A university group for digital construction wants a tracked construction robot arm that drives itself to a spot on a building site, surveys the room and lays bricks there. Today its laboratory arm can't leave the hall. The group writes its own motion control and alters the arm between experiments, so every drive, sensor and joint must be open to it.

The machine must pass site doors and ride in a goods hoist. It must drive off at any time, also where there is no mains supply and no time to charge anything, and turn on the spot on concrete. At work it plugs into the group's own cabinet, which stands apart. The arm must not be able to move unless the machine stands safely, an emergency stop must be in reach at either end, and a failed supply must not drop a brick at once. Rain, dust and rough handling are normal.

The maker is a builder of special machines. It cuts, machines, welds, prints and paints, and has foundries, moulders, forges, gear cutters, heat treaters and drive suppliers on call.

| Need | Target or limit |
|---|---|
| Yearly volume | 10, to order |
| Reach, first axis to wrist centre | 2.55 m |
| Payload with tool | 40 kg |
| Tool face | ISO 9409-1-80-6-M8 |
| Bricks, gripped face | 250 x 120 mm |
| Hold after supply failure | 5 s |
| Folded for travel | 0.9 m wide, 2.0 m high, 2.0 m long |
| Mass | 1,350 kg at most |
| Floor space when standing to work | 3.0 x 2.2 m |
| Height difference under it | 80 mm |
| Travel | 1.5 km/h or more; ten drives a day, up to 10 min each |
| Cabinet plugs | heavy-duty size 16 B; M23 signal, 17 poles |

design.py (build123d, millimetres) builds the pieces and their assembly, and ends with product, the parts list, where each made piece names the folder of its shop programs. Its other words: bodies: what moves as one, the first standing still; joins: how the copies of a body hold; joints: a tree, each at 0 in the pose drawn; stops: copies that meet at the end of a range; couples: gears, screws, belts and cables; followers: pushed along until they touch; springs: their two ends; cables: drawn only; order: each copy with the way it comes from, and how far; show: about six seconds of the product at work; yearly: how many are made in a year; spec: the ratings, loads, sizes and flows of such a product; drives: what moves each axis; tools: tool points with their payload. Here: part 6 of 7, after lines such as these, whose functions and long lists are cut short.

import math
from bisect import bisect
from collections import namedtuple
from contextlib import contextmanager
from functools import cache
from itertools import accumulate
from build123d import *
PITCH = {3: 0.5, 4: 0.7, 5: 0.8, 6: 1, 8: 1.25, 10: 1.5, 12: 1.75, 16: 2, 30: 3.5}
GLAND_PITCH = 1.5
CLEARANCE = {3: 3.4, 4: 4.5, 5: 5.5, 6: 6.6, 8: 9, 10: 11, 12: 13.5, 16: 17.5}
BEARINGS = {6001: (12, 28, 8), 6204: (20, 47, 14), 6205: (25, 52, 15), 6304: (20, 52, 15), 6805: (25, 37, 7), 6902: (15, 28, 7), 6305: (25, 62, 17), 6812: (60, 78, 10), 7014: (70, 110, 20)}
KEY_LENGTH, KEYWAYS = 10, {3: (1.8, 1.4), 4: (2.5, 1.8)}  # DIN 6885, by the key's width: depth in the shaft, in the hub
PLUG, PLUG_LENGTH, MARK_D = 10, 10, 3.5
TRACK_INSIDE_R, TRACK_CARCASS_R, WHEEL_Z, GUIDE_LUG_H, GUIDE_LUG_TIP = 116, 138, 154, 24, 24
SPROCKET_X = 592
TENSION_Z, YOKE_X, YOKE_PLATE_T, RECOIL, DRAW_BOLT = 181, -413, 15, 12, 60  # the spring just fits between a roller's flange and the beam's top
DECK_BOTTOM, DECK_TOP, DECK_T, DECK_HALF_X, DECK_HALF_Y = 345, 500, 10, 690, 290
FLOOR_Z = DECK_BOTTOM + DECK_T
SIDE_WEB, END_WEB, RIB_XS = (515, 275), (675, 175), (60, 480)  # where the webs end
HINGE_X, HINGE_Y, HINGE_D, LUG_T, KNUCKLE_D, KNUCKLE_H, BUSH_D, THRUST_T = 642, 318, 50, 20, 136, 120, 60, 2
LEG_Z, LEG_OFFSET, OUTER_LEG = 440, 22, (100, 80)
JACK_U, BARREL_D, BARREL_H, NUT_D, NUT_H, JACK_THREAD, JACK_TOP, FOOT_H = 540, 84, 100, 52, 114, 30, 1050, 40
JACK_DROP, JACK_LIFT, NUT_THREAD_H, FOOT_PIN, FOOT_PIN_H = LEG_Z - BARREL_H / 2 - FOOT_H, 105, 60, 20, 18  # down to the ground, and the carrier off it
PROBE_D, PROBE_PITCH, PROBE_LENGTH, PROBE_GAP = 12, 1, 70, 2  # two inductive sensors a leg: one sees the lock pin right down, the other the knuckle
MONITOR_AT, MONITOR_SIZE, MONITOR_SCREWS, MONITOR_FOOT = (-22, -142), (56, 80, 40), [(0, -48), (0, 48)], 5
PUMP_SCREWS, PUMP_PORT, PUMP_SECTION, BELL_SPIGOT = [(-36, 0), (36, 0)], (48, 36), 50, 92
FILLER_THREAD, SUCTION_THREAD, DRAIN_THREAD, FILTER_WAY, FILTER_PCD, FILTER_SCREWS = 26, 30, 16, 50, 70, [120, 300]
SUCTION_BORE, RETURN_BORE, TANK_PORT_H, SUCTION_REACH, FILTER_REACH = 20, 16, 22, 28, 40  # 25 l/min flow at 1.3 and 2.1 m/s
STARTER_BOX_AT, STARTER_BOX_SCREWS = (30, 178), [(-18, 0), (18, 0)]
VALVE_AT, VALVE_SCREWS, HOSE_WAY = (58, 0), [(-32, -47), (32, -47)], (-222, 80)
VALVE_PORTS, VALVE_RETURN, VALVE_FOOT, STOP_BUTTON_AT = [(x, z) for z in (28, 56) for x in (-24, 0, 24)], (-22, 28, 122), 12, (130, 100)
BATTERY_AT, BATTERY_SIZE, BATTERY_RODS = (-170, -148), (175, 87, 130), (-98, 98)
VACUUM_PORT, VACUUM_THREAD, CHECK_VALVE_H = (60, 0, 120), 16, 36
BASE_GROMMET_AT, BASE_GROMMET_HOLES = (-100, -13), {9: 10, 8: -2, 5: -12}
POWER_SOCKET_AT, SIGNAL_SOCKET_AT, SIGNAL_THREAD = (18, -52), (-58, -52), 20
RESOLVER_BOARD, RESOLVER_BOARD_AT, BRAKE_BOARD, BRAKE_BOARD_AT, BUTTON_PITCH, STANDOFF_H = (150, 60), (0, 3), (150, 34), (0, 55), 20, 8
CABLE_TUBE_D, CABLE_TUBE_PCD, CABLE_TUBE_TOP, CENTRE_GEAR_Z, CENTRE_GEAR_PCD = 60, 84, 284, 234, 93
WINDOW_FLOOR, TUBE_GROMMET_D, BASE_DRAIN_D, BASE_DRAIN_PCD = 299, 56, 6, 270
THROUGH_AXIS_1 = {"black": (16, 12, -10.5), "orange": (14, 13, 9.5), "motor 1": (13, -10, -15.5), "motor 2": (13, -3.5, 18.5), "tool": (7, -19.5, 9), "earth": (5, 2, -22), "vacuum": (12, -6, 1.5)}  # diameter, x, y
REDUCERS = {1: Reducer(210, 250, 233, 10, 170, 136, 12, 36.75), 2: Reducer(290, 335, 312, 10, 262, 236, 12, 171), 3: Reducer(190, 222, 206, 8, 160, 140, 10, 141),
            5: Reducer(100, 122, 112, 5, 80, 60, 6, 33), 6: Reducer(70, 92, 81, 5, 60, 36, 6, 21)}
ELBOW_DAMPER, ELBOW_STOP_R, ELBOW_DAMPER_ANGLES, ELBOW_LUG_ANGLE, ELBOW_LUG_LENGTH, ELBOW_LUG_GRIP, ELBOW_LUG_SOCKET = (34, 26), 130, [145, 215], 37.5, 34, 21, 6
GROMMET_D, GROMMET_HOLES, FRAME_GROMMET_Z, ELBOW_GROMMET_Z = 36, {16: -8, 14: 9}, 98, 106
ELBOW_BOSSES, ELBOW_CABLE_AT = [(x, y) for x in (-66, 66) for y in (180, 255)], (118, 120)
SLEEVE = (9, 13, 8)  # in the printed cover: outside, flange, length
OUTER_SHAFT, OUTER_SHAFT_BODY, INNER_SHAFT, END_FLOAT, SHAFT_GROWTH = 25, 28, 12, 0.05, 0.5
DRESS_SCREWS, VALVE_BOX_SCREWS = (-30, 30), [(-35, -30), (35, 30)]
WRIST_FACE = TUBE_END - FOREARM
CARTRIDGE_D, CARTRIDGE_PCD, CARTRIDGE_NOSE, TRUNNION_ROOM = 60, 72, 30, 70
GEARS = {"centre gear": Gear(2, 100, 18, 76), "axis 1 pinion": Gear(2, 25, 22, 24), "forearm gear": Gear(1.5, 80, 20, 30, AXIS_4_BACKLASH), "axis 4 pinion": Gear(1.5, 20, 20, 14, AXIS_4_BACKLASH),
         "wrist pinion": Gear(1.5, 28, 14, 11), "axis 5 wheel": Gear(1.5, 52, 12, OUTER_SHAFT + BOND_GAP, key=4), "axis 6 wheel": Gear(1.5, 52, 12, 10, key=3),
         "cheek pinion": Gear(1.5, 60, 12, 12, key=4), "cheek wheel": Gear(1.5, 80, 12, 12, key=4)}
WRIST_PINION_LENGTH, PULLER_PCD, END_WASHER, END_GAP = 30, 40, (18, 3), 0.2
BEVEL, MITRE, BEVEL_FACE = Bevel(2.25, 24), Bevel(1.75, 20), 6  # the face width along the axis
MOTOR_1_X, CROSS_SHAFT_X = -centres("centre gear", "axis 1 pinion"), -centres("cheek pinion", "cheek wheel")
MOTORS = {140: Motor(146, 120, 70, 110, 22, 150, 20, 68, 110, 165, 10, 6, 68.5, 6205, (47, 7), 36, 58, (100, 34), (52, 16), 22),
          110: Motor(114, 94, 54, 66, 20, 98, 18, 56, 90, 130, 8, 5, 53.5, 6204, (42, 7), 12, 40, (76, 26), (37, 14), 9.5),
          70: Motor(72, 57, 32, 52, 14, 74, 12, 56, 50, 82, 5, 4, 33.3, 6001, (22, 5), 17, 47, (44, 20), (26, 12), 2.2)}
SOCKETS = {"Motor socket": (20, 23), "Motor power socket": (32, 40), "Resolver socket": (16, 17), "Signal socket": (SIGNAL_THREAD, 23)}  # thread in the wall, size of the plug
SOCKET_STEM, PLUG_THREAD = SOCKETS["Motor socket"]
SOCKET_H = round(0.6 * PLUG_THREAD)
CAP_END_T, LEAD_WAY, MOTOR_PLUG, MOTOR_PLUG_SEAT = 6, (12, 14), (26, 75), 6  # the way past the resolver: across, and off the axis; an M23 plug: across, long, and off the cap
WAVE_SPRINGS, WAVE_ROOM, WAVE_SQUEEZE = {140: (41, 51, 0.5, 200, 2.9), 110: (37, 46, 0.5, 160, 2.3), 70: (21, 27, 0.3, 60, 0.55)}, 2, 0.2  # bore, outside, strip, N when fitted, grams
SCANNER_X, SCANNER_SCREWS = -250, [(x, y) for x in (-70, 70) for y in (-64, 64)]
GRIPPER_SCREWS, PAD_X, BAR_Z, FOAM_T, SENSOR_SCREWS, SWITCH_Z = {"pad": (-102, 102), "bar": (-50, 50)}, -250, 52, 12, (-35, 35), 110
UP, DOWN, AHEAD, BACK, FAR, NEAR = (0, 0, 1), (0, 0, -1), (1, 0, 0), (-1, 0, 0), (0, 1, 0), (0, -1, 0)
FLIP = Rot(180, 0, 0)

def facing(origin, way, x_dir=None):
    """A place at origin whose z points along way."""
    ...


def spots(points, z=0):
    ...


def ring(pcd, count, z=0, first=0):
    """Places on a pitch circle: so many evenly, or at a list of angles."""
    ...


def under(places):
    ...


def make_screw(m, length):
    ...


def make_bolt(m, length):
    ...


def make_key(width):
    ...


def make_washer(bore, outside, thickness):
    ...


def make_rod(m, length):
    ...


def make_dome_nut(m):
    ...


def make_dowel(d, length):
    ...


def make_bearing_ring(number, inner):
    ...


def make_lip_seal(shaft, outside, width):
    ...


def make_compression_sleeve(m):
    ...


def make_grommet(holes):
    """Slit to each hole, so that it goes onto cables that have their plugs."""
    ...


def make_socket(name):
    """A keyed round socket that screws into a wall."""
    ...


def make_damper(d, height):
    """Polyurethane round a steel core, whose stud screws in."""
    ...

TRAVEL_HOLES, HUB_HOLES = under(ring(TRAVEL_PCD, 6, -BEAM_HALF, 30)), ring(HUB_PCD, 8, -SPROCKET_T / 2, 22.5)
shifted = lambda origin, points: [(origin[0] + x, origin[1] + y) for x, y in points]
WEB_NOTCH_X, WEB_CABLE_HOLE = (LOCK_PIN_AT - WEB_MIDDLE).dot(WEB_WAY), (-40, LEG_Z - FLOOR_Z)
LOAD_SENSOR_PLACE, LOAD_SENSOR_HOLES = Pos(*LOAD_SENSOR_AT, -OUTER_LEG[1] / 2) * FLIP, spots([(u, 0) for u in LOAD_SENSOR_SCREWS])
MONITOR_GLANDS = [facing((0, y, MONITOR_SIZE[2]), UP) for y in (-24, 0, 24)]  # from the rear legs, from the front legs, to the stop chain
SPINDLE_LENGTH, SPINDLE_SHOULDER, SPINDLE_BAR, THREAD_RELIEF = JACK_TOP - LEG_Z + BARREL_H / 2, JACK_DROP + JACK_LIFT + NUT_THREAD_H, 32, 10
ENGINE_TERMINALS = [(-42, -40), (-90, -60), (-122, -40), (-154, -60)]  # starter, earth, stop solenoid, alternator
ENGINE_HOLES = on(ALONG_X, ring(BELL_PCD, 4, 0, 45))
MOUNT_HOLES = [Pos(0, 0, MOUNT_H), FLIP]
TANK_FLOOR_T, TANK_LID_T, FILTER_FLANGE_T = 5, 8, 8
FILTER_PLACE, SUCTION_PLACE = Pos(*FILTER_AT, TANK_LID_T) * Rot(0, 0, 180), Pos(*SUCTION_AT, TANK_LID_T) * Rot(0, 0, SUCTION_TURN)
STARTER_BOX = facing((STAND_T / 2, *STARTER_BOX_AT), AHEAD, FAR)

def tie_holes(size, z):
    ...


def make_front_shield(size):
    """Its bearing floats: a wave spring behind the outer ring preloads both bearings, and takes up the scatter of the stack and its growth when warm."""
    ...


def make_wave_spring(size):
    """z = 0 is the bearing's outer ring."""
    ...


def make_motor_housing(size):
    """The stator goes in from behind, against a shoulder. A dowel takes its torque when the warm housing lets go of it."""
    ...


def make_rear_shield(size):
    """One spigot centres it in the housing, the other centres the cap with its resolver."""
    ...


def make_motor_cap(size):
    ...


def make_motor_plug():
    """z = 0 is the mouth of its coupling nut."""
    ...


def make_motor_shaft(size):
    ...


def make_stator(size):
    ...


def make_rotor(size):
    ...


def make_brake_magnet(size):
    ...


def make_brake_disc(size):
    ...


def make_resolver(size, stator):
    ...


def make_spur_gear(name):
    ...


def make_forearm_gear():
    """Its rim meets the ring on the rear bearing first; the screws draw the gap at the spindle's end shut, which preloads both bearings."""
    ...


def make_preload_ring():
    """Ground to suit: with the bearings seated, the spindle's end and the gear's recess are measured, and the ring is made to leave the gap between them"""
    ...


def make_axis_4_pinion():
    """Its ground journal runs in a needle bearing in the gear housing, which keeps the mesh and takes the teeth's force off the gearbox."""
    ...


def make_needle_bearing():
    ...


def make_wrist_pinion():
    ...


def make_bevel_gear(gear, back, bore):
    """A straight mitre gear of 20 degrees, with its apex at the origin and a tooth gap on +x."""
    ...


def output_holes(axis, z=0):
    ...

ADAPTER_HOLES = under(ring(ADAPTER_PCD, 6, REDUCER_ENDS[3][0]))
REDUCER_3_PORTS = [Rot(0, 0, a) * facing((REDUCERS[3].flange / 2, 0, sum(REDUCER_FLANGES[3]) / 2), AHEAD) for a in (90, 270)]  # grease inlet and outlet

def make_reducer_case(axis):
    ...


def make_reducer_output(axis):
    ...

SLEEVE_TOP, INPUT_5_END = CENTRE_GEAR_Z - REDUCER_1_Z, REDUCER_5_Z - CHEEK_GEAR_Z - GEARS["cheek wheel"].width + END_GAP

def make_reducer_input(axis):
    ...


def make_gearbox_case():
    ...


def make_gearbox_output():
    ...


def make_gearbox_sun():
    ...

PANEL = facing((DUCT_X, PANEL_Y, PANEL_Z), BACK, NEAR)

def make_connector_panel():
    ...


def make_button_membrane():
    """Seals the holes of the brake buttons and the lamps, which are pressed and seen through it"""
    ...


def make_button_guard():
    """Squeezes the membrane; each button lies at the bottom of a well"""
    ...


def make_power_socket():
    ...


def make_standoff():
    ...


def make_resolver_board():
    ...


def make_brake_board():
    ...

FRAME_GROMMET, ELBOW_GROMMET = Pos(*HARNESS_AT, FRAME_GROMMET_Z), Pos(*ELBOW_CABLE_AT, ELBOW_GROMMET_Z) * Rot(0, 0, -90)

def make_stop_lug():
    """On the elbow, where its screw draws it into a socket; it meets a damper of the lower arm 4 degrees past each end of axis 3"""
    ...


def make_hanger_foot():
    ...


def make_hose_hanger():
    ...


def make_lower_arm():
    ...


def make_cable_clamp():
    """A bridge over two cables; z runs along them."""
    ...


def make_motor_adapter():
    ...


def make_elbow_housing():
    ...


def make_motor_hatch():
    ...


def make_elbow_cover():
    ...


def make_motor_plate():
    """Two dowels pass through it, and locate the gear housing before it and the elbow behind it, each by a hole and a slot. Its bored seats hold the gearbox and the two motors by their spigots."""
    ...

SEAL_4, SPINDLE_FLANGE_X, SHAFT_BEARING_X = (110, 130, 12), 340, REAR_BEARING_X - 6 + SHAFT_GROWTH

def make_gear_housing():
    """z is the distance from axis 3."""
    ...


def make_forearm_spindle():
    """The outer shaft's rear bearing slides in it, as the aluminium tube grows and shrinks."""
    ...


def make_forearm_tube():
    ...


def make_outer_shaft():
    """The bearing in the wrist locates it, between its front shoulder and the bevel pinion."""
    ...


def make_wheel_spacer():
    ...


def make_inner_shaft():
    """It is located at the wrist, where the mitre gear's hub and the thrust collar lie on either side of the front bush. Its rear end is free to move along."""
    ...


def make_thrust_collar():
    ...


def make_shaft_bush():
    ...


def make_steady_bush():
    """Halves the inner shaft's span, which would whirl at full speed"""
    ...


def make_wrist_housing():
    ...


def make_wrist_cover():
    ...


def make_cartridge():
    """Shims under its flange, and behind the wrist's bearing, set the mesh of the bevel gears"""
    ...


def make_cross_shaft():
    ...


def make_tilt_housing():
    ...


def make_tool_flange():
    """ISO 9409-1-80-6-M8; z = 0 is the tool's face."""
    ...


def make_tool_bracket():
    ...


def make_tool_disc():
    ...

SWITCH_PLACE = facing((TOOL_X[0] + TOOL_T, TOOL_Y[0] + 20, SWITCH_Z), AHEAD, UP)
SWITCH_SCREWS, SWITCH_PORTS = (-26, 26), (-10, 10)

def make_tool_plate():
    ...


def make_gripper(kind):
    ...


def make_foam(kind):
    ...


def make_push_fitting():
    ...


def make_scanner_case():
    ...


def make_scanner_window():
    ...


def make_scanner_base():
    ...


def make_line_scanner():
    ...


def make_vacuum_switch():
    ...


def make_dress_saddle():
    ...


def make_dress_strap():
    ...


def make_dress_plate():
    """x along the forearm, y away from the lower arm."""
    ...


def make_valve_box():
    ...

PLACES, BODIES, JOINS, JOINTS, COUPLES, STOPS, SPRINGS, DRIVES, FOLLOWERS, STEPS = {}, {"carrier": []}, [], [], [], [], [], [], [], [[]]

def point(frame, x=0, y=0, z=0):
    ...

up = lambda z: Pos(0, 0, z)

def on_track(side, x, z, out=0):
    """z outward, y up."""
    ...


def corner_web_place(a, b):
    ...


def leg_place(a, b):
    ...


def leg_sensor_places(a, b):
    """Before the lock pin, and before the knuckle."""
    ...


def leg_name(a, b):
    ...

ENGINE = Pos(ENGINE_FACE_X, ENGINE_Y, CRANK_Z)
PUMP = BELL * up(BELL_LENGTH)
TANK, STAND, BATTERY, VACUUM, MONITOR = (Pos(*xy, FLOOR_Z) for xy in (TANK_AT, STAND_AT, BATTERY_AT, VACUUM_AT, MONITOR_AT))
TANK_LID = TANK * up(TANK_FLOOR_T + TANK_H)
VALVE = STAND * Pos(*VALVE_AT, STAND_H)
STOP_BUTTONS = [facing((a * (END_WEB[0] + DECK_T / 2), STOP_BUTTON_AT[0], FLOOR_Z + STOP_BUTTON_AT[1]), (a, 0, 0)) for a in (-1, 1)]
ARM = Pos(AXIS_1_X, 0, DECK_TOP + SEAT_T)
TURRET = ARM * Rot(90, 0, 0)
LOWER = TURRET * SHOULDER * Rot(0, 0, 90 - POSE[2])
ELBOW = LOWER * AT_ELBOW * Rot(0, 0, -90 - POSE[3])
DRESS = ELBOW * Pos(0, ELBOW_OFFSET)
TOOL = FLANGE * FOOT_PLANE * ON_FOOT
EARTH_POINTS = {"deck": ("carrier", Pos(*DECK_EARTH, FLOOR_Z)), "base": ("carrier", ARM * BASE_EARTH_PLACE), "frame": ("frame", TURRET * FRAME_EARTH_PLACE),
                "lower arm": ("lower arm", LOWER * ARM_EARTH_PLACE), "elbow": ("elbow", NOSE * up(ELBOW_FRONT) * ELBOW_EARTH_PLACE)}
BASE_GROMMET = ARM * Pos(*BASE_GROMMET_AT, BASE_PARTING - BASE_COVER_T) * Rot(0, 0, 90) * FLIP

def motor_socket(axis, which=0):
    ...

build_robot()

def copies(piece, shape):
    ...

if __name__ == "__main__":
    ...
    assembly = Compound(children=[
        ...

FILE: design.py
        *copies("Axis 1 pinion", make_spur_gear("axis 1 pinion")),  # Axis 1 pinion
        *copies("Connector panel", make_connector_panel()),  # Connector panel
        *copies("Standoff", make_standoff()),  # Standoff
        *copies("Resolver board", make_resolver_board()),  # Resolver board
        *copies("Brake board", make_brake_board()),  # Brake board
        *copies("Power socket", make_power_socket()),  # Power socket
        *copies("Signal socket", make_socket("Signal socket")),  # Signal socket
        *copies("Button membrane", make_button_membrane()),  # Button membrane

        *copies("Button guard", make_button_guard()),  # Button guard
        *copies("Reducer 2 case", make_reducer_case(2)),  # Reducer 2 case
        *copies("Reducer 2 output", make_reducer_output(2)),  # Reducer 2 output
        *copies("Reducer 2 input", make_reducer_input(2)),  # Reducer 2 input
        *copies("Hanger foot", make_hanger_foot()),  # Hanger foot
        *copies("Hose hanger", make_hose_hanger()),  # Hose hanger
        *copies("Grommet", make_grommet(GROMMET_HOLES)),  # Grommet
        *copies("Lower arm", make_lower_arm()),  # Lower arm
        *copies("Elbow damper", make_damper(*ELBOW_DAMPER)),  # Elbow damper
        *copies("Gear housing", make_gear_housing()),  # Gear housing
        *copies("Bearing 7014 inner", make_bearing_ring(7014, inner=True)),  # Bearing 7014 inner
        *copies("Bearing 7014 outer", make_bearing_ring(7014, inner=False)),  # Bearing 7014 outer
        *copies("Needle bearing", make_needle_bearing()),  # Needle bearing
        *copies("Axis 4 seal", make_lip_seal(*SEAL_4)),  # Axis 4 seal
        *copies("Forearm spindle", make_forearm_spindle()),  # Forearm spindle
        *copies("Bearing 6805 inner", make_bearing_ring(6805, inner=True)),  # Bearing 6805 inner
        *copies("Bearing 6805 outer", make_bearing_ring(6805, inner=False)),  # Bearing 6805 outer
        *copies("Forearm tube", make_forearm_tube()),  # Forearm tube
        *copies("Preload ring", make_preload_ring()),  # Preload ring
        *copies("Forearm gear", make_forearm_gear()),  # Forearm gear
        *copies("Wrist housing", make_wrist_housing()),  # Wrist housing
        *copies("Outer shaft", make_outer_shaft()),  # Outer shaft
        *copies("Shaft bush", make_shaft_bush()),  # Shaft bush
        *copies("Bearing 6305 inner", make_bearing_ring(6305, inner=True)),  # Bearing 6305 inner
        *copies("Bearing 6305 outer", make_bearing_ring(6305, inner=False)),  # Bearing 6305 outer
        *copies("Bevel pinion", make_bevel_gear(BEVEL, CROSS_SHAFT_X - WRIST_FACE + 4 - BEARINGS[6305][2], OUTER_SHAFT)),  # Bevel pinion
        *copies("Inner shaft", make_inner_shaft()),  # Inner shaft
        *copies("Steady bush", make_steady_bush()),  # Steady bush
        *copies("Thrust collar", make_thrust_collar()),  # Thrust collar
        *copies("Mitre gear", make_bevel_gear(MITRE, CARTRIDGE_NOSE, INNER_SHAFT)),  # Mitre gear
        *copies("Tilt housing", make_tilt_housing()),  # Tilt housing
        *copies("Bearing 6812 inner", make_bearing_ring(6812, inner=True)),  # Bearing 6812 inner
        *copies("Bearing 6812 outer", make_bearing_ring(6812, inner=False)),  # Bearing 6812 outer
        *copies("Reducer 6 case", make_reducer_case(6)),  # Reducer 6 case
        *copies("Reducer 6 output", make_reducer_output(6)),  # Reducer 6 output
        *copies("Reducer 6 input", make_reducer_input(6)),  # Reducer 6 input
        *copies("Tool flange", make_tool_flange()),  # Tool flange
        *copies("Reducer 5 case", make_reducer_case(5)),  # Reducer 5 case
        *copies("Reducer 5 output", make_reducer_output(5)),  # Reducer 5 output
        *copies("Reducer 5 input", make_reducer_input(5)),  # Reducer 5 input
        *copies("Cheek wheel", make_spur_gear("cheek wheel")),  # Cheek wheel
        *copies("Key 4x10", make_key(4)),  # Key 4x10
        *copies("End washer", make_washer(CLEARANCE[4], *END_WASHER)),  # End washer
        *copies("Cartridge", make_cartridge()),  # Cartridge
        *copies("Cross shaft", make_cross_shaft()),  # Cross shaft
        *copies("Bearing 6902 inner", make_bearing_ring(6902, inner=True)),  # Bearing 6902 inner
        *copies("Bearing 6902 outer", make_bearing_ring(6902, inner=False)),  # Bearing 6902 outer
        *copies("Bevel wheel", make_bevel_gear(BEVEL, CARTRIDGE_NOSE, INNER_SHAFT)),  # Bevel wheel
        *copies("Cheek pinion", make_spur_gear("cheek pinion")),  # Cheek pinion
        *copies("Wrist cover", make_wrist_cover()),  # Wrist cover
        *copies("Wheel spacer", make_wheel_spacer()),  # Wheel spacer
        *copies("Axis 5 wheel", make_spur_gear("axis 5 wheel")),  # Axis 5 wheel
        *copies("Key 3x10", make_key(3)),  # Key 3x10
        *copies("Axis 6 wheel", make_spur_gear("axis 6 wheel")),  # Axis 6 wheel
        *copies("Motor plate", make_motor_plate()),  # Motor plate
        *copies("Dowel 8x30", make_dowel(8, 30)),  # Dowel 8x30
        *copies("Bearing 6001 inner", make_bearing_ring(6001, inner=True)),  # Bearing 6001 inner
        *copies("Bearing 6001 outer", make_bearing_ring(6001, inner=False)),  # Bearing 6001 outer
        *copies("Gearbox case", make_gearbox_case()),  # Gearbox case
        *copies("Gearbox output", make_gearbox_output()),  # Gearbox output
        *copies("Axis 4 pinion", make_axis_4_pinion()),  # Axis 4 pinion
        *copies("Motor housing 70", make_motor_housing(70)),  # Motor housing 70
        *copies("Stator 70", make_stator(70)),  # Stator 70
        *copies("Dowel 4x10", make_dowel(4, 10)),  # Dowel 4x10
        *copies("Motor shaft 70", make_motor_shaft(70)),  # Motor shaft 70
        *copies("Rotor 70", make_rotor(70)),  # Rotor 70
        *copies("Wave spring 70", make_wave_spring(70)),  # Wave spring 70
        *copies("Front shield 70", make_front_shield(70)),  # Front shield 70
        *copies("Shaft seal 70", make_lip_seal(BEARINGS[MOTORS[70].bearing][0], *MOTORS[70].seal)),  # Shaft seal 70
        *copies("Rear shield 70", make_rear_shield(70)),  # Rear shield 70
        *copies("Brake magnet 70", make_brake_magnet(70)),  # Brake magnet 70
        *copies("Brake disc 70", make_brake_disc(70)),  # Brake disc 70
        *copies("Resolver rotor 70", make_resolver(70, stator=False)),  # Resolver rotor 70
        *copies("Motor cap 70", make_motor_cap(70)),  # Motor cap 70
        *copies("Resolver stator 70", make_resolver(70, stator=True)),  # Resolver stator 70
        *copies("Motor socket", make_socket("Motor socket")),  # Motor socket
        *copies("Rod M4x155", make_rod(4, 155)),  # Rod M4x155
        *copies("Dome nut M4", make_dome_nut(4)),  # Dome nut M4
        *copies("Gearbox sun", make_gearbox_sun()),  # Gearbox sun
        *copies("Wrist pinion", make_wrist_pinion()),  # Wrist pinion
        *copies("Elbow housing", make_elbow_housing()),  # Elbow housing
        *copies("Stop lug", make_stop_lug()),  # Stop lug
        *copies("Reducer 3 case", make_reducer_case(3)),  # Reducer 3 case
        *copies("Reducer 3 output", make_reducer_output(3)),  # Reducer 3 output
        *copies("Motor adapter", make_motor_adapter()),  # Motor adapter
        *copies("Motor housing 110", make_motor_housing(110)),  # Motor housing 110
        *copies("Stator 110", make_stator(110)),  # Stator 110
        *copies("Dowel 6x12", make_dowel(6, 12)),  # Dowel 6x12
        *copies("Motor shaft 110", make_motor_shaft(110)),  # Motor shaft 110
        *copies("Rotor 110", make_rotor(110)),  # Rotor 110
        *copies("Bearing 6204 inner", make_bearing_ring(6204, inner=True)),  # Bearing 6204 inner
        *copies("Bearing 6204 outer", make_bearing_ring(6204, inner=False)),  # Bearing 6204 outer
        *copies("Wave spring 110", make_wave_spring(110)),  # Wave spring 110
        *copies("Front shield 110", make_front_shield(110)),  # Front shield 110
        *copies("Shaft seal 110", make_lip_seal(BEARINGS[MOTORS[110].bearing][0], *MOTORS[110].seal)),  # Shaft seal 110
        *copies("Rear shield 110", make_rear_shield(110)),  # Rear shield 110
        *copies("Brake magnet 110", make_brake_magnet(110)),  # Brake magnet 110
        *copies("Brake disc 110", make_brake_disc(110)),  # Brake disc 110
        *copies("Resolver rotor 110", make_resolver(110, stator=False)),  # Resolver rotor 110
        *copies("Motor cap 110", make_motor_cap(110)),  # Motor cap 110
        *copies("Resolver stator 110", make_resolver(110, stator=True)),  # Resolver stator 110
        *copies("Rod M5x185", make_rod(5, 185)),  # Rod M5x185
        *copies("Dome nut M5", make_dome_nut(5)),  # Dome nut M5
        *copies("Reducer 3 input", make_reducer_input(3)),  # Reducer 3 input
        *copies("Motor hatch", make_motor_hatch()),  # Motor hatch
        *copies("Motor plug", make_motor_plug()),  # Motor plug
        *copies("Elbow cover", make_elbow_cover()),  # Elbow cover
        *copies("Compression sleeve 6", make_compression_sleeve(6)),  # Compression sleeve 6
        *copies("Cable clamp", make_cable_clamp()),  # Cable clamp
        *copies("Dress plate", make_dress_plate()),  # Dress plate
        *copies("Dress saddle", make_dress_saddle()),  # Dress saddle
        *copies("Valve box", make_valve_box()),  # Valve box
        *copies("Dress strap", make_dress_strap()),  # Dress strap
        *copies("Dowel 8x20", make_dowel(8, 20)),  # Dowel 8x20
        *copies("Tool plate", make_tool_plate()),  # Tool plate
        *copies("Gripper pad", make_gripper("pad")),  # Gripper pad
        *copies("Foam pad", make_foam("pad")),  # Foam pad
        *copies("Push fitting", make_push_fitting()),  # Push fitting
        *copies("Gripper bar", make_gripper("bar")),  # Gripper bar
        *copies("Foam bar", make_foam("bar")),  # Foam bar
        *copies("Line scanner", make_line_scanner()),  # Line scanner
        *copies("Vacuum switch", make_vacuum_switch()),  # Vacuum switch
        *copies("Scanner base", make_scanner_base()),  # Scanner base
        *copies("Scanner case", make_scanner_case()),  # Scanner case
        *copies("Scanner window", make_scanner_window()),  # Scanner window
        *copies("Tool bracket", make_tool_bracket()),  # Tool bracket
        *copies("Tool disc", make_tool_disc()),  # Tool disc
        *copies("Screw M3x6", make_screw(3, 6)),  # Screw M3x6
        *copies("Screw M3x25", make_screw(3, 25)),  # Screw M3x25
        *copies("Screw M4x10", make_screw(4, 10)),  # Screw M4x10
        *copies("Screw M4x12", make_screw(4, 12)),  # Screw M4x12
        *copies("Screw M4x35", make_screw(4, 35)),  # Screw M4x35
        *copies("Screw M5x12", make_screw(5, 12)),  # Screw M5x12
        *copies("Screw M5x16", make_screw(5, 16)),  # Screw M5x16
        *copies("Screw M5x20", make_screw(5, 20)),  # Screw M5x20
        *copies("Screw M5x25", make_screw(5, 25)),  # Screw M5x25
        *copies("Screw M5x45", make_screw(5, 45)),  # Screw M5x45
        *copies("Screw M5x90", make_screw(5, 90)),  # Screw M5x90
        *copies("Screw M6x10", make_screw(6, 10)),  # Screw M6x10
        *copies("Screw M6x16", make_screw(6, 16)),  # Screw M6x16
        *copies("Screw M6x20", make_screw(6, 20)),  # Screw M6x20
        *copies("Screw M6x25", make_screw(6, 25)),  # Screw M6x25
        *copies("Screw M6x30", make_screw(6, 30)),  # Screw M6x30
        *copies("Screw M6x40", make_screw(6, 40)),  # Screw M6x40
        *copies("Screw M8x16", make_screw(8, 16)),  # Screw M8x16
        *copies("Screw M8x20", make_screw(8, 20)),  # Screw M8x20
        *copies("Screw M8x25", make_screw(8, 25)),  # Screw M8x25
        *copies("Screw M8x30", make_screw(8, 30)),  # Screw M8x30
        *copies("Screw M8x35", make_screw(8, 35)),  # Screw M8x35
        *copies("Screw M8x50", make_screw(8, 50)),  # Screw M8x50
        *copies("Screw M10x20", make_screw(10, 20)),  # Screw M10x20
        *copies("Screw M10x25", make_screw(10, 25)),  # Screw M10x25
        *copies("Screw M10x30", make_screw(10, 30)),  # Screw M10x30
        *copies("Screw M10x35", make_screw(10, 35)),  # Screw M10x35
        *copies("Screw M10x45", make_screw(10, 45)),  # Screw M10x45
        *copies("Screw M10x160", make_screw(10, 160)),  # Screw M10x160
        *copies("Screw M12x25", make_screw(12, 25)),  # Screw M12x25
        *copies("Screw M12x40", make_screw(12, 40)),  # Screw M12x40
        *copies("Screw M12x50", make_screw(12, 50)),  # Screw M12x50
        *copies("Screw M16x60", make_screw(16, 60)),  # Screw M16x60
        *copies("Bolt M10x20", make_bolt(10, 20)),  # Bolt M10x20
        *copies("Bolt M10x25", make_bolt(10, 25)),  # Bolt M10x25
        *copies("Bolt M10x30", make_bolt(10, 30)),  # Bolt M10x30
        *copies("Bolt M12x25", make_bolt(12, 25)),  # Bolt M12x25
        *copies("Bolt M12x60", make_bolt(12, DRAW_BOLT)),  # Bolt M12x60
        *copies("Bolt M16x30", make_bolt(16, 30)),  # Bolt M16x30
    ])

# ================================================================ product
ORANGE, WHITE, BLACK, ZINC, ALUMINIUM = "#f4561d paint", "#eeeee6 paint", "#1c1c1e paint", "zinc steel", "aluminium"
S355, C45, CRMO, GEAR_STEEL, IRON, BRONZE = "structural steel S355", "steel C45", "alloy steel 42CrMo4", "case-hardening steel 16MnCr5", "ductile iron", "phosphor bronze"
A356, A6061, A6063, A5052 = "aluminium A356", "aluminium 6061-T6", "aluminium 6063-T6", "aluminium 5052-H32"
MADE = [
    (S355, WHITE, ["Right beam half", "Left beam half", "Bulkhead", "Beam web", "Rail", "Drive plate", "Guide tab", "Cross tube", "Saddle", "Hatch", "Yoke plate", "Yoke cheek", "Deck floor", "Bearer", "Battery frame", "Side web", "Deck rib", "End web",
                   "Corner web", "Hinge lug", "Upper hinge lug", "Deck top", "Arm seat", "Knuckle", "Opposite knuckle", "Inner leg", "Leg slider", "Jack barrel", "Pump adapter"]),
    ("structural steel S460", WHITE, ["Outer leg"]),
    (S355, BLACK, ["Tank floor", "Tank shell", "Valve stand", "Battery strap", "Hose hanger", "Hanger foot", "Jack foot"]),
    (S355, "#77797c paint", ["Tank lid"]),
    (S355, ZINC, ["Hinge cap", "Grease cylinder", "Motor adapter"]),
    (S355, ORANGE, ["Stop dog", "Base cover"]),
    (S355, "steel", ["Preload ring"]),
    (C45, "steel", ["Thrust collar", "Wheel spacer", "End washer"]),
    (CRMO, ORANGE, ["Stop lug"]),
    (CRMO, WHITE, ["Sprocket"]),
    (C45, BLACK, ["Roller", "Idler"]),
    (CRMO, ZINC, ["Roller axle", "Idler axle", "Tension piston", "Hinge pin", "Lock pin", "Long lock pin", "Guide sleeve", "Tool flange"]),
    (CRMO, "blackened steel", ["Jack spindle", "Stop pin"]),
    (CRMO, "steel", ["Forearm spindle", "Outer shaft", "Inner shaft", "Cross shaft", *(f"Motor shaft {size}" for size in MOTORS)]),
    (GEAR_STEEL, "steel", [name.capitalize() for name in GEARS]),
    ("spring steel 54SiCr6", BLACK, ["Recoil spring"]),
    (BRONZE, "bronze", ["Hinge bush", "Jack nut", "Leg pad", "Shaft bush", "Steady bush"]),
    (IRON, ORANGE, ["Base", "Frame", "Lower arm"]),
    (A356, ORANGE, ["Elbow housing", "Forearm tube", "Wrist housing", "Tilt housing", "Wrist cover"]),
    (A6061, ORANGE, ["Gear housing", "Motor plate", "Cable clamp", *(f"{part} {size}" for size in MOTORS for part in ("Front shield", "Rear shield", "Motor cap"))]),
    (A6063, ORANGE, [f"Motor housing {size}" for size in MOTORS]),
    (A6061, ALUMINIUM, ["Bell housing", "Cable tube", "Cartridge", "Gripper pad", "Gripper bar", "Dress saddle", "Dress strap"]),
    (A6061, "#3c3e42 paint", ["Tool disc"]),
    (A5052, ALUMINIUM, ["Tool plate", "Tool bracket", "Dress plate"]),
    (A5052, BLACK, ["Connector panel", "Button guard"]),
    ("silicone", "clear", ["Button membrane"]),
    (A5052, ORANGE, ["Motor hatch"]),
    ("PA12", ORANGE, ["Elbow cover"]),
    ("PA6", "white plastic", ["Track guide"]),
    ("foam", "black foam", ["Foam pad", "Foam bar"]),
    ("FR4", "green plastic", ["Resolver board", "Brake board"]),
]


def thread(m, frame, length, male=False, pitch=None):
    return {"male": male, "d": m, "pitch": pitch or PITCH[m], "from": point(frame), "to": point(frame, z=-length)}


def holes(m, places, depth):
    return {"threads": [thread(m, p, depth) for p in places]}


def stem(m, length, pitch=None):
    return {"threads": [thread(m, Pos(), length, True, pitch)]}


def bought(name, finish, grams, material="steel", **more):
    return {"bought": name, "finish": finish, "material": material, "grams": grams, **more}


def standard(name):
    """Screws, dowels and bearings, by their names."""
    kind, size, *ring_name = name.split()
    if kind == "Bearing":
        bore, outside, width = BEARINGS[int(size)]
        own = {"finish": "steel", "material": "bearing steel", "grams": round((outside ** 2 - bore ** 2) * width * (0.0013 if ring_name == ["inner"] else 0.003))}
        return {"bought": f"{NAMED_BEARINGS[int(size)]}, {bore} x {outside} x {width}", **own} if int(size) in NAMED_BEARINGS else {"bought": f"BEARING {size}"}
    return {"bought": f"{STANDARDS[kind]} {name.split()[-1]}", **({"finish": ORANGE} if name in PAINTED_SCREWS else {})}


STANDARDS = {"Screw": "ISO4762", "Bolt": "ISO4017", "Dowel": "ISO2338", "Rod": "ROD", "Dome": "DIN1587", "Sunk": "ISO10642", "Set": "ISO4026"}
NAMED_BEARINGS = {**{number: f"ball bearing {number}-2RS" for number in (6304, 6305, 6805, 6812)}, 7014: "angular-contact ball bearing 7014 B, of a pair back to back"}
PAINTED_SCREWS = ("Screw M12x50", "Screw M10x45", "Screw M8x30", "Screw M5x16")  # the arm is sprayed when it is complete
DIESEL, TRAVEL, PUMP_UNIT = "air-cooled diesel engine, 460 cm3, 7 kW at 3600 rpm, with 12 V starter and 14 V 14 A flywheel alternator", "hydraulic travel motor with planetary hub, counterbalance valve and parking brake, 270 cm3, 600 N m at 150 bar", "tandem gear pump 2 x 3.5 cm3, 200 bar"
VALVE_UNIT, PLUNGER_UNIT = "two-spool lever valve, spring-centred, with two inlets and their relief valves, 25 l/min, 150 bar", "flanged spring index plunger, pin 10"
SCANNER_UNIT, GEARBOX_UNIT = "3D laser scanner, 24 V 22 W, Ethernet", "planetary gearbox 20:1, frame 70, 40 N m, 80 N m peak"
BEVEL_GEAR = "straight mitre gear, module {}, {} teeth, 20 degrees, case-hardened and lapped, bore {}"
REDUCER_UNITS = {1: ("hollow cycloidal reducer 36.75:1, 1500 N m, with cross-roller main bearing for 5700 N m of tilt, 11400 N m in a stop", (9000, 9000, 1500)), 2: ("cycloidal reducer 171:1 with main bearings, 3100 N m", (12000, 31000, 800)),
                 3: ("cycloidal reducer 141:1 with main bearings, 1150 N m", (6000, 6800, 350)), 5: ("cycloidal reducer 33:1 with main bearing, 140 N m", (900, 1200, 80)), 6: ("cycloidal reducer 21:1 with main bearing and an open centre in its output, 80 N m", (650, 850, 70))}
REDUCER_THREADS = {"Reducer 1 input": holes(6, under(ring(CENTRE_GEAR_PCD, 6, -SLEEVE_TOP)), 14), "Reducer 5 input": holes(4, [up(INPUT_5_END) * FLIP], 10),
                   "Reducer 3 case": {"threads": [*(thread(6, p, 13) for p in ADAPTER_HOLES), *(thread(PLUG, p, PLUG_LENGTH + 4) for p in REDUCER_3_PORTS)]},
                   **{f"Reducer {axis} output": holes(r.output_screw, output_holes(axis), 2 * r.output_screw + 2) for axis, r in REDUCERS.items() if axis != 5}}
WINDINGS = {140: (18, 5000), 110: (7, 4200), 70: (2.5, 6000)}  # rated A and rpm; at that speed the largest makes 368 V
MOTOR_GRAMS = {140: (6800, 2400, 1500, 150, 130), 110: (2500, 850, 650, 70, 60), 70: (750, 230, 180, 20, 25)}  # stator, rotor, brake magnet, brake disc, resolver
BOUGHT = {
    "Track": bought("offset-rail rubber track 180 x 72 x 43 with steel cords and links", "#1e1e20 rubber", 36000, "rubber"),
    "Travel motor": bought(TRAVEL, BLACK, 11000, **holes(10, TRAVEL_HOLES, 20)),
    "Travel hub": bought(TRAVEL, "#101012 paint", 7000, **holes(10, HUB_HOLES, 16)),
    "Wheel seal": bought("lip seal 20 x 52 x 7 with dust lip", "black rubber", 18, "rubber NBR"),
    "Circlip": bought("internal circlip DIN 472, 52 x 2", "blackened steel", 8, "spring steel", flexible=True),
    **dict.fromkeys(("Roller washer", "Yoke washer"), bought("washer ISO 7093 M12", ZINC, 22)),
    "Foot washer": bought("washer ISO 7093 M10", ZINC, 12),
    "Piston ring": {"bought": "ORING 27x3"},
    "Grease nipple": bought("grease valve M8 with check ball", ZINC, 10, **stem(8, 7)),
    "Plunger case": bought(PLUNGER_UNIT, WHITE, 60),
    "Plunger": bought(PLUNGER_UNIT, ZINC, 40),
    "Leg sensor": bought("fail-safe inductive sensor M12x1, flush, 0.5 to 4 mm, two outputs, 24 V 0.5 W, IP67", "nickel", 45, "brass", threads=[thread(PROBE_D, FLIP, PROBE_LENGTH - 10, True, PROBE_PITCH)]),
    "Load sensor": bought("bolt-on strain transducer, two channels of 4 to 20 mA, 24 V 1 W, IP67", "steel", 80, "stainless steel 304"),
    "Leg monitor": bought("safety controller with two-axis inclinometer, 12 double inputs and two relay channels, 24 V 5 W, IP67", "black plastic", 300, "PA6"),
    "Crankcase": bought(DIESEL, ALUMINIUM, 29000, "aluminium", **holes(10, ENGINE_HOLES, 22)),
    "Crankshaft": bought(DIESEL, "steel", 1500),
    "Blower housing": bought(DIESEL, "#8b8a78 paint", 13000),
    "Recoil starter": bought(DIESEL, BLACK, 1500),
    "Fuel tank": bought(DIESEL, "#2b2b2d plastic", 3000, "HDPE"),
    "Silencer": bought(DIESEL, "#303032 paint", 4500),
    "Fuel cap": bought(DIESEL, "#d81818 plastic", 30, "PA6"),
    "Engine mount": bought("rubber mount 50 x 25, M10 inside both ends", "black rubber", 130, **holes(10, MOUNT_HOLES, 12)),
    "Coupling": bought("jaw coupling 65, bores 25 and 12, keyed", ALUMINIUM, 700, "aluminium"),
    "Gear pump": bought(PUMP_UNIT, "#14603c paint", 2000, "aluminium"),
    "Pump shaft": bought(PUMP_UNIT, "steel", 70),
    "Filler cap": bought("filler and breather cap M26x1.5 with dipstick", "#7c7e84 plastic", 70, "PA6", **stem(FILLER_THREAD, TANK_LID_T, GLAND_PITCH)),
    "Tank fitting": bought("adjustable elbow M30x1.5 with dip tube and strainer", ZINC, 480, **stem(SUCTION_THREAD, TANK_LID_T, GLAND_PITCH)),
    "Return filter": bought("tank-top return filter 25 um with bypass, gasket and dip tube, 30 l/min", BLACK, 450, "aluminium"),
    "Drain plug": bought("magnetic drain plug M16x1.5 with sealing ring", ZINC, 25, **stem(DRAIN_THREAD, 8, GLAND_PITCH)),
    "Valve block": bought(VALVE_UNIT, BLACK, 3600, "cast iron"),
    "Valve lever": bought(VALVE_UNIT, BLACK, 70),
    "Stop button": bought("emergency stop button M22x1.5, three positive break contacts, 24 V 3 A", "#d81818 plastic", 50, "PA6", **stem(22, 20, GLAND_PITCH)),
    "Button nut": bought("panel nut M22x1.5", "nickel", 12, "brass", **{"threads": [thread(22, up(6), 6, pitch=GLAND_PITCH)]}),
    "Battery": bought("lead-acid starter battery 12 V 14 Ah", "black plastic", 5000, "PP"),
    "Starter box": bought("starter box with key switch, charge regulator and 15 A fuse, 12 V", "black plastic", 350, "PA6", **holes(6, under(spots(STARTER_BOX_SCREWS)), 10)),
    "Earth lug": bought("ring terminal M6 for 6 mm2", "tin", 3, "copper"),
    "Vacuum pump": bought("dry rotary vane vacuum pump 230 V 250 W, 6 m3/h, with inlet filter and motor protector", "#55585c paint", 7500, "aluminium", threads=[thread(VACUUM_THREAD, Pos(VACUUM_PORT), 12, pitch=GLAND_PITCH)]),
    "Check valve": bought("vacuum non-return valve M16x1.5 with hose tail", "brass", 90, "brass", **stem(VACUUM_THREAD, 10, GLAND_PITCH)),
    "Vacuum inlet": bought("bulkhead union M16x1.5, hose tail to 12 mm tube", "nickel", 55, "brass", **stem(VACUUM_THREAD, 19, GLAND_PITCH)),
    **dict.fromkeys(("Grease plug", "Blanking plug"), bought("socket plug M10 with thread sealant", ORANGE, 5, **stem(PLUG, PLUG_LENGTH))),
    "Shoulder screw": bought("shoulder screw ISO 7379, 16 x 16, M12", "blackened steel", 75, **stem(12, 18)),
    "Shoulder damper": bought("steel-cored polyurethane stop damper 40 x 66, stud M10 with thread sealant", "black rubber", 300, **stem(10, 10)),
    "Elbow damper": bought("steel-cored polyurethane stop damper 34 x 26, stud M10", "black rubber", 90, **stem(10, 10)),
    **{f"Key {width}x{KEY_LENGTH}": bought(f"parallel key DIN 6885 A {width} x {width} x {KEY_LENGTH}", "steel", round(0.0073 * width ** 2 * KEY_LENGTH, 1)) for width in KEYWAYS},
    "Base grommet": bought("slit grommet 36 for three cables, 9, 8 and 5", "black rubber", 14, "rubber NBR"),
    "Tube grommet": bought(f"slit grommet {TUBE_GROMMET_D} for seven cables, 5 to 16", "black rubber", 32, "rubber EPDM"),
    "Grommet": bought("slit grommet 36 for two cables, 16 and 14", "black rubber", 12, "rubber NBR"),
    "Compression sleeve 6": bought(f"flanged compression sleeve M6 x {SLEEVE[2]}", ZINC, 2),
    "Axis 1 seal": bought("lip seal 60 x 80 x 8", "black rubber", 35, "rubber NBR"),
    "Axis 4 seal": bought("lip seal 110 x 130 x 12", "black rubber", 70, "rubber NBR"),
    **{name: bought(text, "nickel", grams, "brass", **stem(SOCKETS[name][0], 5, GLAND_PITCH)) for name, text, grams in (
        ("Motor power socket", "keyed power socket M40, stem M32x1.5: three phases of 630 V 70 A, earth, and 2 poles for the brake", 130),
        ("Resolver socket", "keyed signal socket M17, stem M16x1.5, 8 poles", 22),
        ("Signal socket", "keyed signal socket M23, stem M20x1.5, 17 poles, 24 V 5 A", 40))},
    "Motor socket": bought("keyed hybrid socket M23, stem M20x1.5: three phases of 630 V 30 A, earth, and 8 screened poles for brake and resolver", "nickel", 45, "brass",
                           threads=[thread(SOCKET_STEM, Pos(), 5, True, GLAND_PITCH), thread(PLUG_THREAD, up(SOCKET_H), 10, True, 1)]),
    "Motor plug": bought("straight keyed hybrid plug M23 with cable clamp, 630 V 30 A", "nickel", 110, "brass", threads=[thread(PLUG_THREAD, FLIP, SOCKET_H - MOTOR_PLUG_SEAT, pitch=1)]),
    "Power socket": bought("heavy-duty bulkhead socket, size 16 B, 690 V, 12 poles of 40 A, 16 of 10 A and earth", "#8e959c paint", 320, "aluminium"),
    "Standoff": bought("hexagon standoff M3 x 8, male and female", "brass", 2, "brass", threads=[thread(3, Pos(), 4.5, True), thread(3, up(STANDOFF_H), STANDOFF_H - 2)]),
    "Gearbox case": bought(GEARBOX_UNIT, BLACK, 1000),
    "Gearbox output": bought(GEARBOX_UNIT, "steel", 300),
    "Gearbox sun": bought(GEARBOX_UNIT, "steel", 80),
    "Needle bearing": bought("drawn-cup needle bearing HK 2012, 20 x 26 x 12", "steel", 14, "bearing steel"),
    "Bevel pinion": bought(BEVEL_GEAR.format(*BEVEL, OUTER_SHAFT), "steel", 150),
    "Bevel wheel": bought(BEVEL_GEAR.format(*BEVEL, INNER_SHAFT), "steel", 100),
    "Mitre gear": bought(BEVEL_GEAR.format(*MITRE, INNER_SHAFT), "steel", 50),
    "Scanner base": bought(SCANNER_UNIT, "#18181a plastic", 1300, "aluminium", **holes(6, under(spots(SCANNER_SCREWS)), 10)),
    "Scanner case": bought(SCANNER_UNIT, "#c2c0a8 paint", 2000, "aluminium"),
    "Scanner window": bought(SCANNER_UNIT, "#0c0c12 plastic", 400, "PC"),
    "Line scanner": bought("2D laser line scanner, 24 V 5 W, Ethernet", ALUMINIUM, 450, "aluminium", **holes(6, under(spots([(u, 0) for u in SENSOR_SCREWS])), 10)),
    "Vacuum switch": bought("two-channel vacuum switch, 24 V 1 W", "#58a8dc plastic", 40, "PA6"),
    "Push fitting": bought("push-in fitting M10 for 8 mm tube", "nickel", 12, "brass", **stem(10, 7)),
    "Valve box": bought("valve terminal with two bistable vacuum solenoid valves and fieldbus node, 24 V 8 W", "#8e959c paint", 1100, "aluminium", **holes(6, under(spots(VALVE_BOX_SCREWS)), 12)),
}
for axis, (name, grams) in REDUCER_UNITS.items():
    for part, finish, weight in zip(("case", "output", "input"), (ORANGE, "steel", "steel"), grams):
        BOUGHT[f"Reducer {axis} {part}"] = bought(name, finish, weight, **REDUCER_THREADS.get(f"Reducer {axis} {part}", {}))
for size, (stator, rotor, magnet, disc, resolver) in MOTOR_GRAMS.items():
    m = MOTORS[size]
    kit, brake, sensor = f"frameless servo motor {m.bore} x {m.stack}, 400 V, {m.torque} N m at {WINDINGS[size][0]} A, {WINDINGS[size][1]} rpm", f"spring-applied brake {m.brake[0]}, 24 V, {round(1.3 * m.torque)} N m", f"frameless resolver {m.resolver[0]}, 7 V"
    BOUGHT |= {f"Stator {size}": bought(kit, "copper", stator), f"Rotor {size}": bought(kit, "nickel", rotor), f"Brake magnet {size}": bought(brake, ZINC, magnet), f"Brake disc {size}": bought(brake, "steel", disc),
               f"Resolver stator {size}": bought(sensor, "copper", resolver), f"Resolver rotor {size}": bought(sensor, "steel", resolver // 2),
               f"Wave spring {size}": bought("bearing preload wave spring {} x {} x {}, {} N at a height of 2".format(*WAVE_SPRINGS[size]), "blackened steel", WAVE_SPRINGS[size][-1], "spring steel", flexible=True),
               f"Shaft seal {size}": bought(f"lip seal {BEARINGS[m.bearing][0]} x {m.seal[0]} x {m.seal[1]}", "black rubber", size // 10, "rubber NBR")}
PLANNED_THREADS = {"Jack spindle": [thread(JACK_THREAD, up(SPINDLE_SHOULDER - THREAD_RELIEF), SPINDLE_SHOULDER - THREAD_RELIEF, True)], "Jack nut": [thread(JACK_THREAD, up(NUT_THREAD_H), NUT_THREAD_H)],
                   "Deck floor": [thread(6, p, DECK_T) for p in spots(shifted(BATTERY_AT, [(x, 0) for x in BATTERY_RODS]), DECK_T)],
                   **{f"Front shield {size}": [thread(m.tie, p, m.front) for p in tie_holes(size, 0)] for size, m in MOTORS.items()}}
PIECES = {name: {"folder": name.lower().replace(" ", "_"), "material": material, "finish": finish, **({"threads": PLANNED_THREADS[name]} if name in PLANNED_THREADS else {})}
          for material, finish, names in MADE for name in names} | BOUGHT
PIECES |= {name: standard(name) for name in PLACES if name not in PIECES}

# ---------------------------------------------------------------- cables and hoses
def cable(d, finish, *runs):
    """runs: (body, frame, points in that frame), from one end to the other."""
    stations = [(body, Vector(point(frame, *p))) for body, frame, points in runs for p in points]
    legs = [(b[1] - a[1]).normalized() for a, b in zip(stations, stations[1:])]
    ways = [legs[0], *((a + b).normalized() for a, b in zip(legs, legs[1:])), legs[-1]]
    return {"d": d, "finish": finish, "through": [[body, [round(v, 1) for v in p], [round(v, 3) for v in w]] for (body, p), w in zip(stations, ways)]}


def leaving(body, mouth, straight=15):
    return body, mouth, [(0, 0, 0), (0, 0, straight)]


def entering(body, mouth, straight=15):
    return body, mouth, [(0, 0, straight), (0, 0, 0)]


def beside(points, by):
    return [tuple(Vector(p) + Vector(by)) for p in points]


def motor_plug(axis, which=0):
    """Where a motor's cable ends."""
    return motor_socket(axis, which) * up(8 if axis < 3 else MOTOR_PLUG_SEAT + MOTOR_PLUG[1])


GROUND, RUBBER, GREY_HOSE, BLUE_TUBE, PALE_HOSE, EARTH_WIRE = Pos(), "black rubber", "#9a8f8c plastic", "#2f9db8 plastic", "#b9c2b4 plastic", "#8fb52c plastic"
POWER_PINS, SIGNAL_PINS = (ARM * PANEL * Pos(*xy) * FLIP for xy in (POWER_SOCKET_AT, SIGNAL_SOCKET_AT))
RESOLVER_PLUG, BRAKE_PLUG = (ARM * PANEL * Pos(*xy, -STANDOFF_H - 1.6) * FLIP for xy in (RESOLVER_BOARD_AT, BRAKE_BOARD_AT))
HARNESS_SPLIT, FRAME_SPLIT = (*ELBOW_CABLE_AT, 74), (44, 337, 32)
SUCTION_MOUTH, FILTER_MOUTH = (TANK_LID * at * facing((reach, 0, TANK_PORT_H), AHEAD) for at, reach in ((SUCTION_PLACE, SUCTION_REACH), (FILTER_PLACE, FILTER_REACH)))
FROM_STARTER_BOX = [(-232, 190, 408), (-250, 110, 378), (-278, 30, 384)]
STARTER_BOX_MOUTH, STOP_CONTACTS = STAND * STARTER_BOX * facing((0, -43, 29), NEAR), [button * up(-45) * FLIP for button in STOP_BUTTONS]

ALONG_LOWER_ARM = [(16, 151, 262), (-22, 88, 272), (6, 28, 266), (78, -2, 252), (155, -15, 248), (304, -30, 254), (456, -16, 254), (587, 14, 254), (723, 45, 254), (851, 38, 254), (950, -14, 248), (1026, -80, 256)]
ELBOW_LOOP = [(82, 126, 260), (140, 166, 254), (208, 156, 244), (238, 108, 228), (192, 80, 210), (134, 104, 180)]
CONDUIT = [("frame", TURRET, [(-225, 420, 70), (-212, 365, 125), (-182, 300, 175), (-122, 243, 220), (-37, 226, 250), (51, 243, 268)]),
           ("lower arm", LOWER, [(0, 196, 285), (-14, 121, 296), (26, 56, 290), (114, 32, 268), (233, 14, 262), (362, 14, 262), (526, 44, 262), (706, 84, 260), (820, 82, 260), (938, 53, 260), (1034, -9, 266)]),
           ("elbow", ELBOW, [(36, 88, 276), (52, 175, 240), (112, 256, 178), (205, 312, 80), (288, 290, -55), (342, 198, -135), (386, 108, -150), (450, 60, -138), (523, 102, -112), (585, 200, -92)]),
           ("forearm", DRESS, [(650, 100, -62), (787, 132, -30), (940, 134, -55)])]
TOOL_LOOP = [(1165, 70, 110), (1205, 5, 190), (1280, -20, 205), (1410, -8, 172), (1492, -18, 150), (1532, -92, 140), (1472, -186, 130), (1353, -232, 130), (1254, -218, 130)]
COIL = [(215 + 150 * math.cos(t := math.radians(45 * k - 45)) - 2.6 * k * (1 - math.sin(t)), 100 + 4.2 * k, 1176 + 200 * math.sin(t)) for k in range(39)]


def up_axis_1(name):
    """Through the base, the cable tube and its grommet."""
    _, x, y = THROUGH_AXIS_1[name]
    return [("carrier", ARM, [(-140, y - 25, 48), (x - 52, y - 4, 30), (x - 3, y, 78), (x, y, 110)]), ("frame", ARM, [(x, y, z) for z in (240, WINDOW_FLOOR - 10, WINDOW_FLOOR + 5)])]


def harness(name, finish, start, over, by):
    """over: its way from the tube's grommet to the frame's."""
    d = THROUGH_AXIS_1[name][0]
    grommet = lambda *levels: [(GROMMET_HOLES[d], 0, z) for z in levels]
    return cable(d, finish, *start, *up_axis_1(name), ("frame", TURRET, over), ("frame", TURRET * FRAME_GROMMET, grommet(-12, 3, 14)), ("frame", TURRET, [(52 + GROMMET_HOLES[d], 322, 170)]),
                 ("lower arm", LOWER, beside(ALONG_LOWER_ARM, by)), ("elbow", ELBOW, beside(ELBOW_LOOP[:4], (0, 4 - by[1] / 2, 7 - by[1])) + beside(ELBOW_LOOP[4:], (0, 8 - by[1], 4 - by[1] / 2))),
                 ("elbow", ELBOW * ELBOW_GROMMET, grommet(14, 3, -10, -16)), ("elbow", ELBOW, [HARNESS_SPLIT]))


def travel_hose(k, side, z):
    x, port = VALVE_PORTS[k]
    lane = (x * 0.6, 22 - port * 0.5, 0)
    return cable(12, RUBBER, leaving("carrier", VALVE * facing((x, -34, port), NEAR)),
                 ("carrier", GROUND, [(VALVE.position.X + x, 112 - port * 0.6, 555 + port * 0.7), *beside([(-216, 92, 480), (*HOSE_WAY, 350)], lane), (-150, 70 + x, 262 + port * 0.6), (100, 25 + x, 262 + port * 0.6),
                                      (400, x * 1.2 - 12, 262 + port * 0.6), (545, side * 30, WHEEL_Z + z + 40)]), entering("carrier", on_track(side, SPROCKET_X, WHEEL_Z + z, -180) * FLIP))


def pump_mouth(side, section=0):
    return PUMP * facing((0, side * PUMP_PORT[0], PUMP_PORT[1] + section * PUMP_SECTION), (0, side, 0))


def earth_mouth(name):
    body, at = EARTH_POINTS[name]
    return body, at * facing((19, 0, 3), AHEAD)


def switch_port(k):
    return TOOL * SWITCH_PLACE * Pos(SWITCH_PORTS[k], 0, 26)


def valve_mouth(k):
    return VALVE * facing((VALVE_PORTS[k][0], -34, VALVE_PORTS[k][1]), NEAR)


def engine_terminal(k):
    return ENGINE * facing((ENGINE_TERMINALS[k][0], -110, ENGINE_TERMINALS[k][1]), NEAR)


def leg_cables(a, b, way_in, gland):
    """From a leg's load sensor, in a spiral that opens as the leg swings, into the deck. There it joins the other two sensors' leads, which run on to the monitor."""
    web, lead = corner_web_place(a, b), leg_place(a, b) * LOAD_SENSOR_PLACE * facing((-15, 7, 12), BACK)
    drop = LEG_Z - lead.position.Z
    spiral = [(a * (HINGE_X - 82 + 16 * math.sin(t := math.radians(45 * k))), b * (HINGE_Y - 38 + 16 * math.cos(t)), LEG_Z - drop * (1 - k / 18)) for k in range(19)]
    joined, (pin, swing) = (a * 556, b * 158, FLOOR_Z + 10), (at * up(PROBE_LENGTH) for at in leg_sensor_places(a, b))
    return [cable(4, RUBBER, leaving(f"{leg_name(a, b)} swing", lead, 25), ("carrier", GROUND, spiral), ("carrier", web, [(*WEB_CABLE_HOLE, a * b * z) for z in (-6, 10)]), ("carrier", GROUND, [(a * 546, b * 205, 418), joined])),
            cable(4, RUBBER, leaving("carrier", swing, 10), ("carrier", GROUND, way_in[:1])),
            cable(6, RUBBER, leaving("carrier", pin), ("carrier", GROUND, [joined, *way_in]), entering("carrier", MONITOR * MONITOR_GLANDS[gland] * up(10), 10))]


def along_deck(y):
    """From the front legs, under the arm's seat and through the rear rib."""
    return [(420, y, 390), (330, y, 366), (200, y, 366), (110, y, 392), (RIB_XS[0], y, 416), (24, y, 438), (-6, (y + MONITOR_AT[1]) / 2, 438)]


def along_side(y):
    """From the rear legs, along the right side web."""
    return [(-420, y, 364), (-200, y, 364), (-110, y, 372), (-50, y + 6, 410), (-26, y + 30, 438), (-22, -184, 438)]


def into_base(d, pins):
    """From under the arm's seat, through the cover's grommet, to a socket."""
    x = BASE_GROMMET_HOLES[d]
    return [("carrier", BASE_GROMMET, [(x, 0, z) for z in (45, 3, -10, -16)]), ("carrier", ARM, [(-130, x - 22, 48), (-175, x - 34, 54)]), entering("carrier", pins)]


# Supply rails. The arm's controller stands in a cabinet of its own, and its cables end at the two sockets of the base.
#   400 V drive outputs, power socket: motors 1 and 2, 18 A rated and 40 A peak each, and motor 3, 7 A and 17 A, on nine poles of 40 A; motors 4 to 6, 2.5 A and 6 A each, on nine of 10 A
#   The cabinet's drives must be locked at 55 % of the peak torque of axes 1 to 3, since the arm could tip the machine at full torque
#   24 V 5 A and the release line, three poles of the power socket: six brakes, through the brake board, whose buttons release them by hand
#   230 V 1.6 A with earth, two poles of the power socket: vacuum pump
#   24 V 2.5 A, RS-485 and Ethernet, signal socket: resolver board, valve box, both scanners, vacuum switch, leg monitor with its twelve sensors; both channels of the stop chain
#   The cabinet fuses each of these rails.
#   12 V 14 Ah battery, charged with up to 14 A by the engine's alternator through the starter box's regulator: the starter (150 A); through the box's fuse and key, its relay and the stop solenoid (2 A)
#   150 bar, 2 x 12 l/min, tandem pump: each section feeds one travel motor with its brake, through the lever valve; the oil goes back through the return filter
# Motors 1 and 2 have a power lead each (phases, earth, brake). Motors 3 to 6 share the black cable (phases, earths, brakes), which branches in the elbow.
# The orange cable takes all six resolvers to the resolver board: it branches in the frame for motors 1 and 2, and in the elbow for the others.
# Protective earth: from the power socket's earth pin, wires run to the deck, the base and, through axis 1, the frame. The black cable's earth core has a tail on the lower arm and one in the elbow,
# and each motor's earth core ends on its socket's shell, so that no earth path leads through a bearing.
# Both stop buttons lie in series, with three contacts each, wired in conduit. Two contacts are the controller's two monitored channels, which open the drive contactors and the brakes' 24 V;
# the third lies between the starter box's key and the engine's stop solenoid. With the drives off, the brake buttons have their 24 V only while the cabinet's enabling switch is held.
# The leg monitor's two relays lie in series with those two channels. They close only while all four legs are swung right out with their lock pins down, the deck is level within 2 degrees,
# and each leg has taken the bending of a quarter of the weight at full reach; they open when a pin rises, the deck tilts, or two legs lose their load.
# The tool's cable runs in the grey conduit to the valve box, and on to the scanners and the vacuum switch.
# Edge trim lines the deck's holes and the frame's window, and the battery's leads end in bolted lugs
# While conduit and tubes are fitted, the controller keeps axes 4 and 6 within a half turn each way
CABLES = [
    harness("black", RUBBER, [leaving("carrier", POWER_PINS)], [(17, 329, 22), (29, 335, 54)], (0, 0, 0)),
    harness("orange", "#f4561d plastic", [leaving("carrier", RESOLVER_PLUG, 8), ("carrier", ARM, [(-222, -35, 84), (-185, -25, 62)])], [(21, 330, -1), FRAME_SPLIT], (0, 15.5, 0)),
    cable(13, RUBBER, leaving("carrier", POWER_PINS * Pos(-16, 0)), *up_axis_1("motor 1"), ("frame", TURRET, [(-9, 338, 2), (-8, 354, -36), (-30, 372, -95), (-95, 430, -150)]), entering("frame", motor_plug(1), 40)),
    cable(13, RUBBER, leaving("carrier", POWER_PINS * Pos(-30, 0)), *up_axis_1("motor 2"), ("frame", TURRET, [(4, 332, -38), (16, 380, -140), (16, 455, -218)]), entering("frame", motor_plug(2), 40)),
    cable(7, RUBBER, ("frame", TURRET, [FRAME_SPLIT, (40, 352, -10), (14, 392, -60), (-20, 398, -92), (-70, 388, -105), (-190, 430, -92), (-245, 485, -35)]), entering("frame", motor_plug(1, 1), 25)),
    cable(7, RUBBER, ("frame", TURRET, [FRAME_SPLIT, (50, 338, -30), (40, 370, -130), (50, 450, -262), (95, 570, -255), (150, 615, -222)]), entering("frame", motor_plug(2, 1), 25)),
    cable(7, RUBBER, ("elbow", ELBOW, [HARNESS_SPLIT, (112, 128, 54), (92, 158, 10), (60, 170, -55), (22, 174, -94)]), entering("elbow", motor_plug(3))),
    cable(6, RUBBER, ("elbow", ELBOW, [HARNESS_SPLIT, (100, 130, 58), (20, 152, 34), (-90, 152, 10), (-148, 148, 2), (-172, 124, 0)]), entering("elbow", motor_plug(4), 6)),
    cable(6, RUBBER, ("elbow", ELBOW, [HARNESS_SPLIT, (106, 138, 58), (60, 166, 20), (-20, 170, -24), (-88, 172, -36), (-112, 196, -38)]), entering("elbow", motor_plug(5), 8)),
